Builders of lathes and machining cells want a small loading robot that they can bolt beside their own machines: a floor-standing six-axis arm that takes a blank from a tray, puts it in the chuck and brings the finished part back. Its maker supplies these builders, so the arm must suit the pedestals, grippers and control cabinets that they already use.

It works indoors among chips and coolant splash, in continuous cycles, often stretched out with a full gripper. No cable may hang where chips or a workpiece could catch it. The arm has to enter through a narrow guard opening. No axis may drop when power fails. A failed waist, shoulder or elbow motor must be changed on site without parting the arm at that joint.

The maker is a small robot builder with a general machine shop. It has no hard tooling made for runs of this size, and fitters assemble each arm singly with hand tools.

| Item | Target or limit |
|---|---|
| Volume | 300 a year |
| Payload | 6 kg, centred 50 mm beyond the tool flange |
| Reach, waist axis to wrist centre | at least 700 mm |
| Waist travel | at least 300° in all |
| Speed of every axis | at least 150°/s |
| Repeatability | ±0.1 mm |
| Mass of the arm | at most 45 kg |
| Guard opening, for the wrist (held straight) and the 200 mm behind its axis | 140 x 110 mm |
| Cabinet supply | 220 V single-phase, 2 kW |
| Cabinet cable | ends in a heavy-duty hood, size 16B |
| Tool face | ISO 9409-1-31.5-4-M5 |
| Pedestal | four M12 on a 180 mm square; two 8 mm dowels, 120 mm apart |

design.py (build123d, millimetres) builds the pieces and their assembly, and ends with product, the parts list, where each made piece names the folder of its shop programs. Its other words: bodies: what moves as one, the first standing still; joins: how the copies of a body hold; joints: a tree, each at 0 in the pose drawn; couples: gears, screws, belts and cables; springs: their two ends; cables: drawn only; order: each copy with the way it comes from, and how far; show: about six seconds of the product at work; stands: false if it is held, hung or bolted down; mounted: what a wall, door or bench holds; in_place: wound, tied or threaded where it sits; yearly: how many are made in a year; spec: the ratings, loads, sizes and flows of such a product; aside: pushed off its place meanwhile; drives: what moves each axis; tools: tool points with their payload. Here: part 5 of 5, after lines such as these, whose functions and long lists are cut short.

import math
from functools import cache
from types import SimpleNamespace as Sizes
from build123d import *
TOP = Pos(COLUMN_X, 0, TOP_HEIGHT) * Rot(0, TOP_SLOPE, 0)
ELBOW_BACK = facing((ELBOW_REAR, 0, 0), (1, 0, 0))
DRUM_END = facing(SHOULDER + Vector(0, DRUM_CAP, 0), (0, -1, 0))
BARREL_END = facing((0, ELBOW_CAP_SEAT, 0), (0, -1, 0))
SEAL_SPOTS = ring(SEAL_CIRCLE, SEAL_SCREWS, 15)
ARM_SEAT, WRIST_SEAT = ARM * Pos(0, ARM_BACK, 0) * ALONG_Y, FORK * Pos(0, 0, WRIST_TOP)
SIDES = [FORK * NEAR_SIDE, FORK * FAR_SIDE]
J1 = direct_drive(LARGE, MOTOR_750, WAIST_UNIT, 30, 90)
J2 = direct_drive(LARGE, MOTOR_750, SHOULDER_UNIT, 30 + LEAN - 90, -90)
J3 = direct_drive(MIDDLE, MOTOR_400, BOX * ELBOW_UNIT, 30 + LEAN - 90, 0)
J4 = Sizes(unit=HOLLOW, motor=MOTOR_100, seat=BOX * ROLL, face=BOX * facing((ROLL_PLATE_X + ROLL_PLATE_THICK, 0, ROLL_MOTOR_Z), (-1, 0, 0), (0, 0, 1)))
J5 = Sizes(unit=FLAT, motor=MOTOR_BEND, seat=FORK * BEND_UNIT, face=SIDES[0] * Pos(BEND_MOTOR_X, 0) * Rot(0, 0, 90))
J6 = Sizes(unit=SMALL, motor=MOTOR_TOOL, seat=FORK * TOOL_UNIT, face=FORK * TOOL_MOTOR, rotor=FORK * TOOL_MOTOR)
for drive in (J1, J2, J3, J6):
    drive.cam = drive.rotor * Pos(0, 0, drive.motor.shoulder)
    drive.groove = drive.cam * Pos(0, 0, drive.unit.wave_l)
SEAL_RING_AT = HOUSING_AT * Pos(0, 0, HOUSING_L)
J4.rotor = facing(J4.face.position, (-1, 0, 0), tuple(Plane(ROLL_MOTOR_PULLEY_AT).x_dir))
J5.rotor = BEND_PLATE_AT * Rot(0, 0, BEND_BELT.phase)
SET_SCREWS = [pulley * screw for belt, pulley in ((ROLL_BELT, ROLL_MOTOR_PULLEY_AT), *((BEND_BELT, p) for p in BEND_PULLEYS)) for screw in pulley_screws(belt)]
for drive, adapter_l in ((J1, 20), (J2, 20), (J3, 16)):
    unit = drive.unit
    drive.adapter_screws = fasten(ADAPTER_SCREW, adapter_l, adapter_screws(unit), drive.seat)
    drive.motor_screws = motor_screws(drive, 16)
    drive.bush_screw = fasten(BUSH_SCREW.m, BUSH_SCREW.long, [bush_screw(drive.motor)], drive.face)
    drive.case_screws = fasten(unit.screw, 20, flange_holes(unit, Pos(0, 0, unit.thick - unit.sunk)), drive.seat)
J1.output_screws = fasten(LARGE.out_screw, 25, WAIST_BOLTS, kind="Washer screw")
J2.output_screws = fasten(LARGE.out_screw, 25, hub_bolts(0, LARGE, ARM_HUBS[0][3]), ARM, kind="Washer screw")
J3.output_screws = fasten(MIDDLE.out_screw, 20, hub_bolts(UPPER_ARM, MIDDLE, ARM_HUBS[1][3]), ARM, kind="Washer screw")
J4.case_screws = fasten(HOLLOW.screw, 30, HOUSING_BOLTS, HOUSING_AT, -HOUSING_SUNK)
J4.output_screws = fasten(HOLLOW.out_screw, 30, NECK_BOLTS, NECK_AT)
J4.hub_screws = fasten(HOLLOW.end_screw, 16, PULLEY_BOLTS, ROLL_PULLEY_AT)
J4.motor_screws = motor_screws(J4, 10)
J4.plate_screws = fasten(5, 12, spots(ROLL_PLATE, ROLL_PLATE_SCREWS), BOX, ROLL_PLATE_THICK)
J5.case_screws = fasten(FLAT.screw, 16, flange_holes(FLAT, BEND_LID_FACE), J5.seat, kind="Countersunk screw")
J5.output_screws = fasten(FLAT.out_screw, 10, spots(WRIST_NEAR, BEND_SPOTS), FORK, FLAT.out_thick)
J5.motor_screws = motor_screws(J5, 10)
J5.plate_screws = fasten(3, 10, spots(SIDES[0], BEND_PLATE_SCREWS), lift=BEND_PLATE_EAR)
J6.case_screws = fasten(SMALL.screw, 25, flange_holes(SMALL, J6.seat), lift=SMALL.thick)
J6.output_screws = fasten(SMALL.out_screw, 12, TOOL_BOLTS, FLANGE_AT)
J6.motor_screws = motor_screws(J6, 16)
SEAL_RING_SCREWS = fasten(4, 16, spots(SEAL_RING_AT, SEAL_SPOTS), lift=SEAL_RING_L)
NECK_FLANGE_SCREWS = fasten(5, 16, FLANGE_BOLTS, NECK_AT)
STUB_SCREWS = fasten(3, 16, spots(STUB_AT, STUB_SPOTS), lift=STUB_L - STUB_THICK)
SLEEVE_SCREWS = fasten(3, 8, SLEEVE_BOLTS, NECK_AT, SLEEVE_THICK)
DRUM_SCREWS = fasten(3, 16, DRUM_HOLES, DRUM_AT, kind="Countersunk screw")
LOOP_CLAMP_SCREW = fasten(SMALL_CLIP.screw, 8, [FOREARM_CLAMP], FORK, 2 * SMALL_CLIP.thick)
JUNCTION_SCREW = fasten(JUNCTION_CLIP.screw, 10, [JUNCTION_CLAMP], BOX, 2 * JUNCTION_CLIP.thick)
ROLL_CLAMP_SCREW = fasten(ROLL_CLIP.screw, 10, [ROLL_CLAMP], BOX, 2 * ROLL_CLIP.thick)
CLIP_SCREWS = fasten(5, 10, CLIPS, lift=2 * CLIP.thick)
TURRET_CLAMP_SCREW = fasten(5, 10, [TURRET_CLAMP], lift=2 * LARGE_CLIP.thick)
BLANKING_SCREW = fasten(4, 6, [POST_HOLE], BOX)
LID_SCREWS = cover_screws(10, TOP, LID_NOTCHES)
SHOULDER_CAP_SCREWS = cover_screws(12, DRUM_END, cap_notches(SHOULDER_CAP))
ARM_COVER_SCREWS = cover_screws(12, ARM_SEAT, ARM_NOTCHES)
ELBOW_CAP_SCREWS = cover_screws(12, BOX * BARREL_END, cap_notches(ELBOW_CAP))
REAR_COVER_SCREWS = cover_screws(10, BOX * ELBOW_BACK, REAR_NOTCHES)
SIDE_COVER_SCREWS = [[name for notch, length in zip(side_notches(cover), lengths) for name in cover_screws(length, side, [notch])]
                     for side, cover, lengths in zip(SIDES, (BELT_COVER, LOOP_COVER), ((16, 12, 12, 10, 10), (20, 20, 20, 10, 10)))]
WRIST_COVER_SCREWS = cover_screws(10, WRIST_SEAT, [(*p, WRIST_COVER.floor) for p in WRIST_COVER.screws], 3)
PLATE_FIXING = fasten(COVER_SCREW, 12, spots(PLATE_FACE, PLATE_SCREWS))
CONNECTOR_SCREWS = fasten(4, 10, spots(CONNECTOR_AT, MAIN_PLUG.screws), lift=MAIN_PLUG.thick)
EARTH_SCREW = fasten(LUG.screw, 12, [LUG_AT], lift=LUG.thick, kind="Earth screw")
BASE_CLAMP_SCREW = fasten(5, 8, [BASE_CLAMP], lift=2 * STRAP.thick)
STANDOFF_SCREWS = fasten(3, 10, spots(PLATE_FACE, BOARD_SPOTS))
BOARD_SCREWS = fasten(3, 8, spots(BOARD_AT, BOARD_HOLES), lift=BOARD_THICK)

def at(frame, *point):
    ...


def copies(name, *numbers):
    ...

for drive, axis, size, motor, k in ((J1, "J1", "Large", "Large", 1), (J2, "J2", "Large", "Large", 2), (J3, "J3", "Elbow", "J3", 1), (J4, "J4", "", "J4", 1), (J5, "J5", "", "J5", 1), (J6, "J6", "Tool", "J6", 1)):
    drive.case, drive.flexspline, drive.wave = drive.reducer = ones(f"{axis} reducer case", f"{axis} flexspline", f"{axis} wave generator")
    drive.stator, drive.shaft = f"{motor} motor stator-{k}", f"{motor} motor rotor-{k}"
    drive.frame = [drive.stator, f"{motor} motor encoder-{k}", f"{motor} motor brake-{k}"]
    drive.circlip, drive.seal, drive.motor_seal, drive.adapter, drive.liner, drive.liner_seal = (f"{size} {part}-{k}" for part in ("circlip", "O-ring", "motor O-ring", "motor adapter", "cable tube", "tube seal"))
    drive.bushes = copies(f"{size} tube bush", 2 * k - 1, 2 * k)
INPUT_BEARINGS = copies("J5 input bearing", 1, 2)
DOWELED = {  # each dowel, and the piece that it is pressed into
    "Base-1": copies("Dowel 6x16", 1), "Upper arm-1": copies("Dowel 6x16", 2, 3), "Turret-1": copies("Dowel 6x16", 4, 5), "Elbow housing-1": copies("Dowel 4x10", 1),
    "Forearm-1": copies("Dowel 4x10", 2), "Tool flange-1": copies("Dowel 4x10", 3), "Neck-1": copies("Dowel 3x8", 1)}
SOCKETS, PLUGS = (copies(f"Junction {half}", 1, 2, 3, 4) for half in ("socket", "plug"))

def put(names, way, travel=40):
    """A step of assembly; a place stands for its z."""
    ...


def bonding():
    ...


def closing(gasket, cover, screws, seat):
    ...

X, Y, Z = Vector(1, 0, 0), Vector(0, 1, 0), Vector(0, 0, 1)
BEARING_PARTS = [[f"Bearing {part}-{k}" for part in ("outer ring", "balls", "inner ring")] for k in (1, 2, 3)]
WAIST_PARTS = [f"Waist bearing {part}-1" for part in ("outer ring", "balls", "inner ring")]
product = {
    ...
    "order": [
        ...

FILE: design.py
        {"group": "stop", "steps": [{"put": ["Stop slider-1"]}, put("Stop buffer-1", Y), put("Stop buffer-2", -Y)]},
        {"group": "foot", "steps": [
            {"put": ["Base-1"]}, {"put": ["Base cable tie-1"], "path": [[0, -20, 30], [130, 0, 0]]}, put(BASE_CLAMP_SCREW, Z, 160), put(DOWELED["Base-1"], Z, 130), put(WAIST_PARTS, Z), put("Waist seal-1", Z),
            {"put": ["@stop"], "path": [[0, 0, -40], [110, 0, 0]]}, put("Stop rod-1", Y, 130), put("Rod plug-1", Y)]},
        {"group": "waist", "steps": [
            {"put": ["Turret-1"]}, put(DOWELED["Turret-1"][0], -Z), put(DOWELED["Turret-1"][1], Y), put("@J1 drive", -Z, 170), put(J1.case_screws, -Z, 60),
            put("@J2 drive", Y, 170), put(J2.case_screws, Y, 60),
            put("@foot", -Z, 130), put(J1.output_screws, -Z, 60), put("Hatch cap-1", -Z)]},
        {"group": "arm", "steps": [{"put": ["Upper arm-1"]}, put(DOWELED["Upper arm-1"], -Y, 60)]},
        {"group": "roll motor", "steps": [
            {"put": ["Roll motor plate-1"]}, put([*J4.frame, J4.shaft], X), put(J4.motor_screws, X, 110), put("Roll motor pulley-1", -X), *(put(f"Pulley set screw-{k + 1}", SET_SCREWS[k], 25) for k in (0, 1))]},
        {"group": "front seal", "steps": [{"put": ["Seal ring-1"]}, put("Shaft seal-1", -X)]},
        {"group": "elbow", "steps": [
            {"put": ["Elbow housing-1"]}, put(DOWELED["Elbow housing-1"], Y), put("@J3 drive", Y, 160), put(J3.case_screws, Y, 60),
            put(J4.reducer, -X, 60), put("Roll housing-1", -X), put(J4.case_screws, -X),
            put("Roll reducer pulley-1", X, 150), put(J4.hub_screws, X, 150), put("@roll motor", X, 150), put(J4.plate_screws, X, 130),
            {"put": ["Roll belt-1"], "in_place": "wound"}, put(BLANKING_SCREW, -Y), put("Blanking set screw-1", Z)]},
        {"group": "fork", "steps": [
            {"put": ["Forearm-1"]}, put(DOWELED["Forearm-1"], X), put("Neck-1", X), put(NECK_FLANGE_SCREWS, X, 90), put(DOWELED["Neck-1"], X),
            put("@front seal", X), put(BEARING_PARTS[0], X)]},  # the bearing is pressed on by its inner ring, with a stepped sleeve that stops on the neck's end
        {"group": "wrist box", "steps": [{"put": ["Wrist body-1"]}, put(BEARING_PARTS[2], -Y)]},
        {"group": "bend lid", "steps": [{"put": ["Bend lid-1"]}, put(INPUT_BEARINGS[0], Y)]},
        {"group": "junction", "steps": [{"put": ["Junction clamp-1"]}, *(put(list(pair), Y) for pair in zip(SOCKETS, PLUGS))]},
        {"group": "tool flange", "steps": [{"put": ["Tool flange-1"]}, put(DOWELED["Tool flange-1"], Z)]},
        {"group": "connector panel", "steps": [
            {"put": ["Connector plate-1"]}, put(["Main connector-1", *copies("Connector latch", 1, 2)], X),
            {**put(CONNECTOR_SCREWS, X, 60), "aside": {"Connector latch-1": [10, 0, -22], "Connector latch-2": [15, 0, 30]}}, put("Back-up socket-1", X), put("Socket nut-1", -X),
            put("Earth lug-1", -X), put(EARTH_SCREW, -X), put("Earth nut-1", X), put(copies("Standoff", 1, 2, 3, 4), -X), put(STANDOFF_SCREWS, X), put("Encoder board-1", -X), put(BOARD_SCREWS, -X)]},
        {"put": ["@waist"]},
        put("@arm", Y, 60), put(J2.output_screws, Y), put("@elbow", -Y, 60), put(J3.output_screws, Y),
        put("@fork", -X), put(J4.output_screws, -X, 300),
        *({"put": [screw], "path": [[-20, 0, 0], list(at(SEAL_RING_AT, *spot, 0) - SEAL_RING_AT.position)]} for screw, spot in zip(SEAL_RING_SCREWS, SEAL_SPOTS)),  # from the side, behind the neck's flange
        put("Cable sleeve-1", -X, 370), put(SLEEVE_SCREWS, -X, 280), {"put": ["Cable tie-1"], "in_place": "tied"}, put("Fork cap-1", -X, 130),
        *({"put": names, "path": [[0, -12, 0], [-100, 0, 0]]} for names in (["Bearing shim-1"], BEARING_PARTS[1])),
        put("@wrist box", -X, 100), put("Bend trunnion-1", -Y), put("Stub shaft-1", Y), put(STUB_SCREWS, Y), put("Loop drum-1", Y), put(DRUM_SCREWS, Y),
        put(INPUT_BEARINGS[1], -Y), put([J5.case, J5.flexspline], -Y), put(J5.output_screws, -Y), put(J5.wave, -Y), put("@bend lid", -Y), put(J5.case_screws, -Y), {"put": ["Bend key-1"], "path": [[5, 0, 0], [0, -20, 0]]},
        put("Cable grip-1", Z), put(J6.motor_seal, Z, 90), put([*J6.frame, J6.shaft], Z, 120), put(J6.motor_screws, Z, 110), put(J6.seal, -Z), put(J6.wave, -Z), put(J6.circlip, -Z),
        put([J6.case, J6.flexspline], -Z), put(J6.case_screws, -Z), put("@tool flange", -Z), put(J6.output_screws, -Z),
        put("Bend motor plate-1", -Y), put(J5.plate_screws, -Y), put([*J5.frame, J5.shaft], Y, 110), put(J5.motor_screws, Y, 110), put(copies("Bend pulley", 1, 2), -Y),
        *(put(f"Pulley set screw-{k + 1}", SET_SCREWS[k], 25) for k in range(2, 6)), {"put": ["Bend belt-1"], "in_place": "wound"},
        {"put": ["Large cable clamp-1"], "path": [[-10, 0, 10], [0, 0, 70]]}, put(TURRET_CLAMP_SCREW, Z, 70), put(copies("Harness clip", 1, 2), Y), put(CLIP_SCREWS[:2], Y), put("Harness clip-3", X, 90), put(CLIP_SCREWS[2], X, 90),
        put("Roll clamp-1", X, 130), put(ROLL_CLAMP_SCREW, X, 130), put("@junction", X, 90), put(JUNCTION_SCREW, X, 90), put("Loop clamp-1", Y), put(LOOP_CLAMP_SCREW, Y),
        *bonding(), put("Port plug-1", -Y),
        put("Plate gasket-1", X), put("@connector panel", X, 80), put(PLATE_FIXING, X),
        *closing("Turret gasket-1", "Turret cover-1", LID_SCREWS, TOP),
        *closing("Shoulder gasket-1", "Shoulder cap-1", SHOULDER_CAP_SCREWS, DRUM_END),
        *closing("Arm gasket-1", "Arm cover-1", ARM_COVER_SCREWS, ARM_SEAT),
        *closing("Elbow gasket-1", "Elbow cap-1", ELBOW_CAP_SCREWS, BARREL_END),
        *closing("Rear gasket-1", "Elbow cover-1", REAR_COVER_SCREWS, ELBOW_BACK),
        *closing("Forearm gasket-1", "Forearm cover-1", SIDE_COVER_SCREWS[0], SIDES[0]),
        *closing("Loop gasket-1", "Loop cover-1", SIDE_COVER_SCREWS[1], SIDES[1]),
        *closing("Wrist gasket-1", "Wrist cover-1", WRIST_COVER_SCREWS, WRIST_SEAT)],
    "show": [
        {"move": {"J1": 60, "J2": -85, "J3": 30, "J5": 55, "J6": 45}, "seconds": 1.2},
        {"move": {"J2": -65, "J3": 35, "J5": 30}, "seconds": 0.6},
        {"move": {"J1": -60, "J2": -35, "J3": 25, "J4": 90, "J5": 45, "J6": -90}, "seconds": 1.3},
        {"move": {"J2": -75, "J3": 75, "J4": 0, "J5": 90, "J6": -180}, "seconds": 0.9},
        {"move": {"J6": 180}, "seconds": 1},
        {"move": {"J1": 0, "J2": 0, "J3": 0, "J4": 0, "J5": 0, "J6": 0}, "seconds": 1.2}],
    "stands": False,
    "mounted": ["Base-1"],
    "spec": {"grams": 40000, "volts": 220, "watts": 2000, "mates": [["Tool flange-1", "PCD 31.5"]]}}
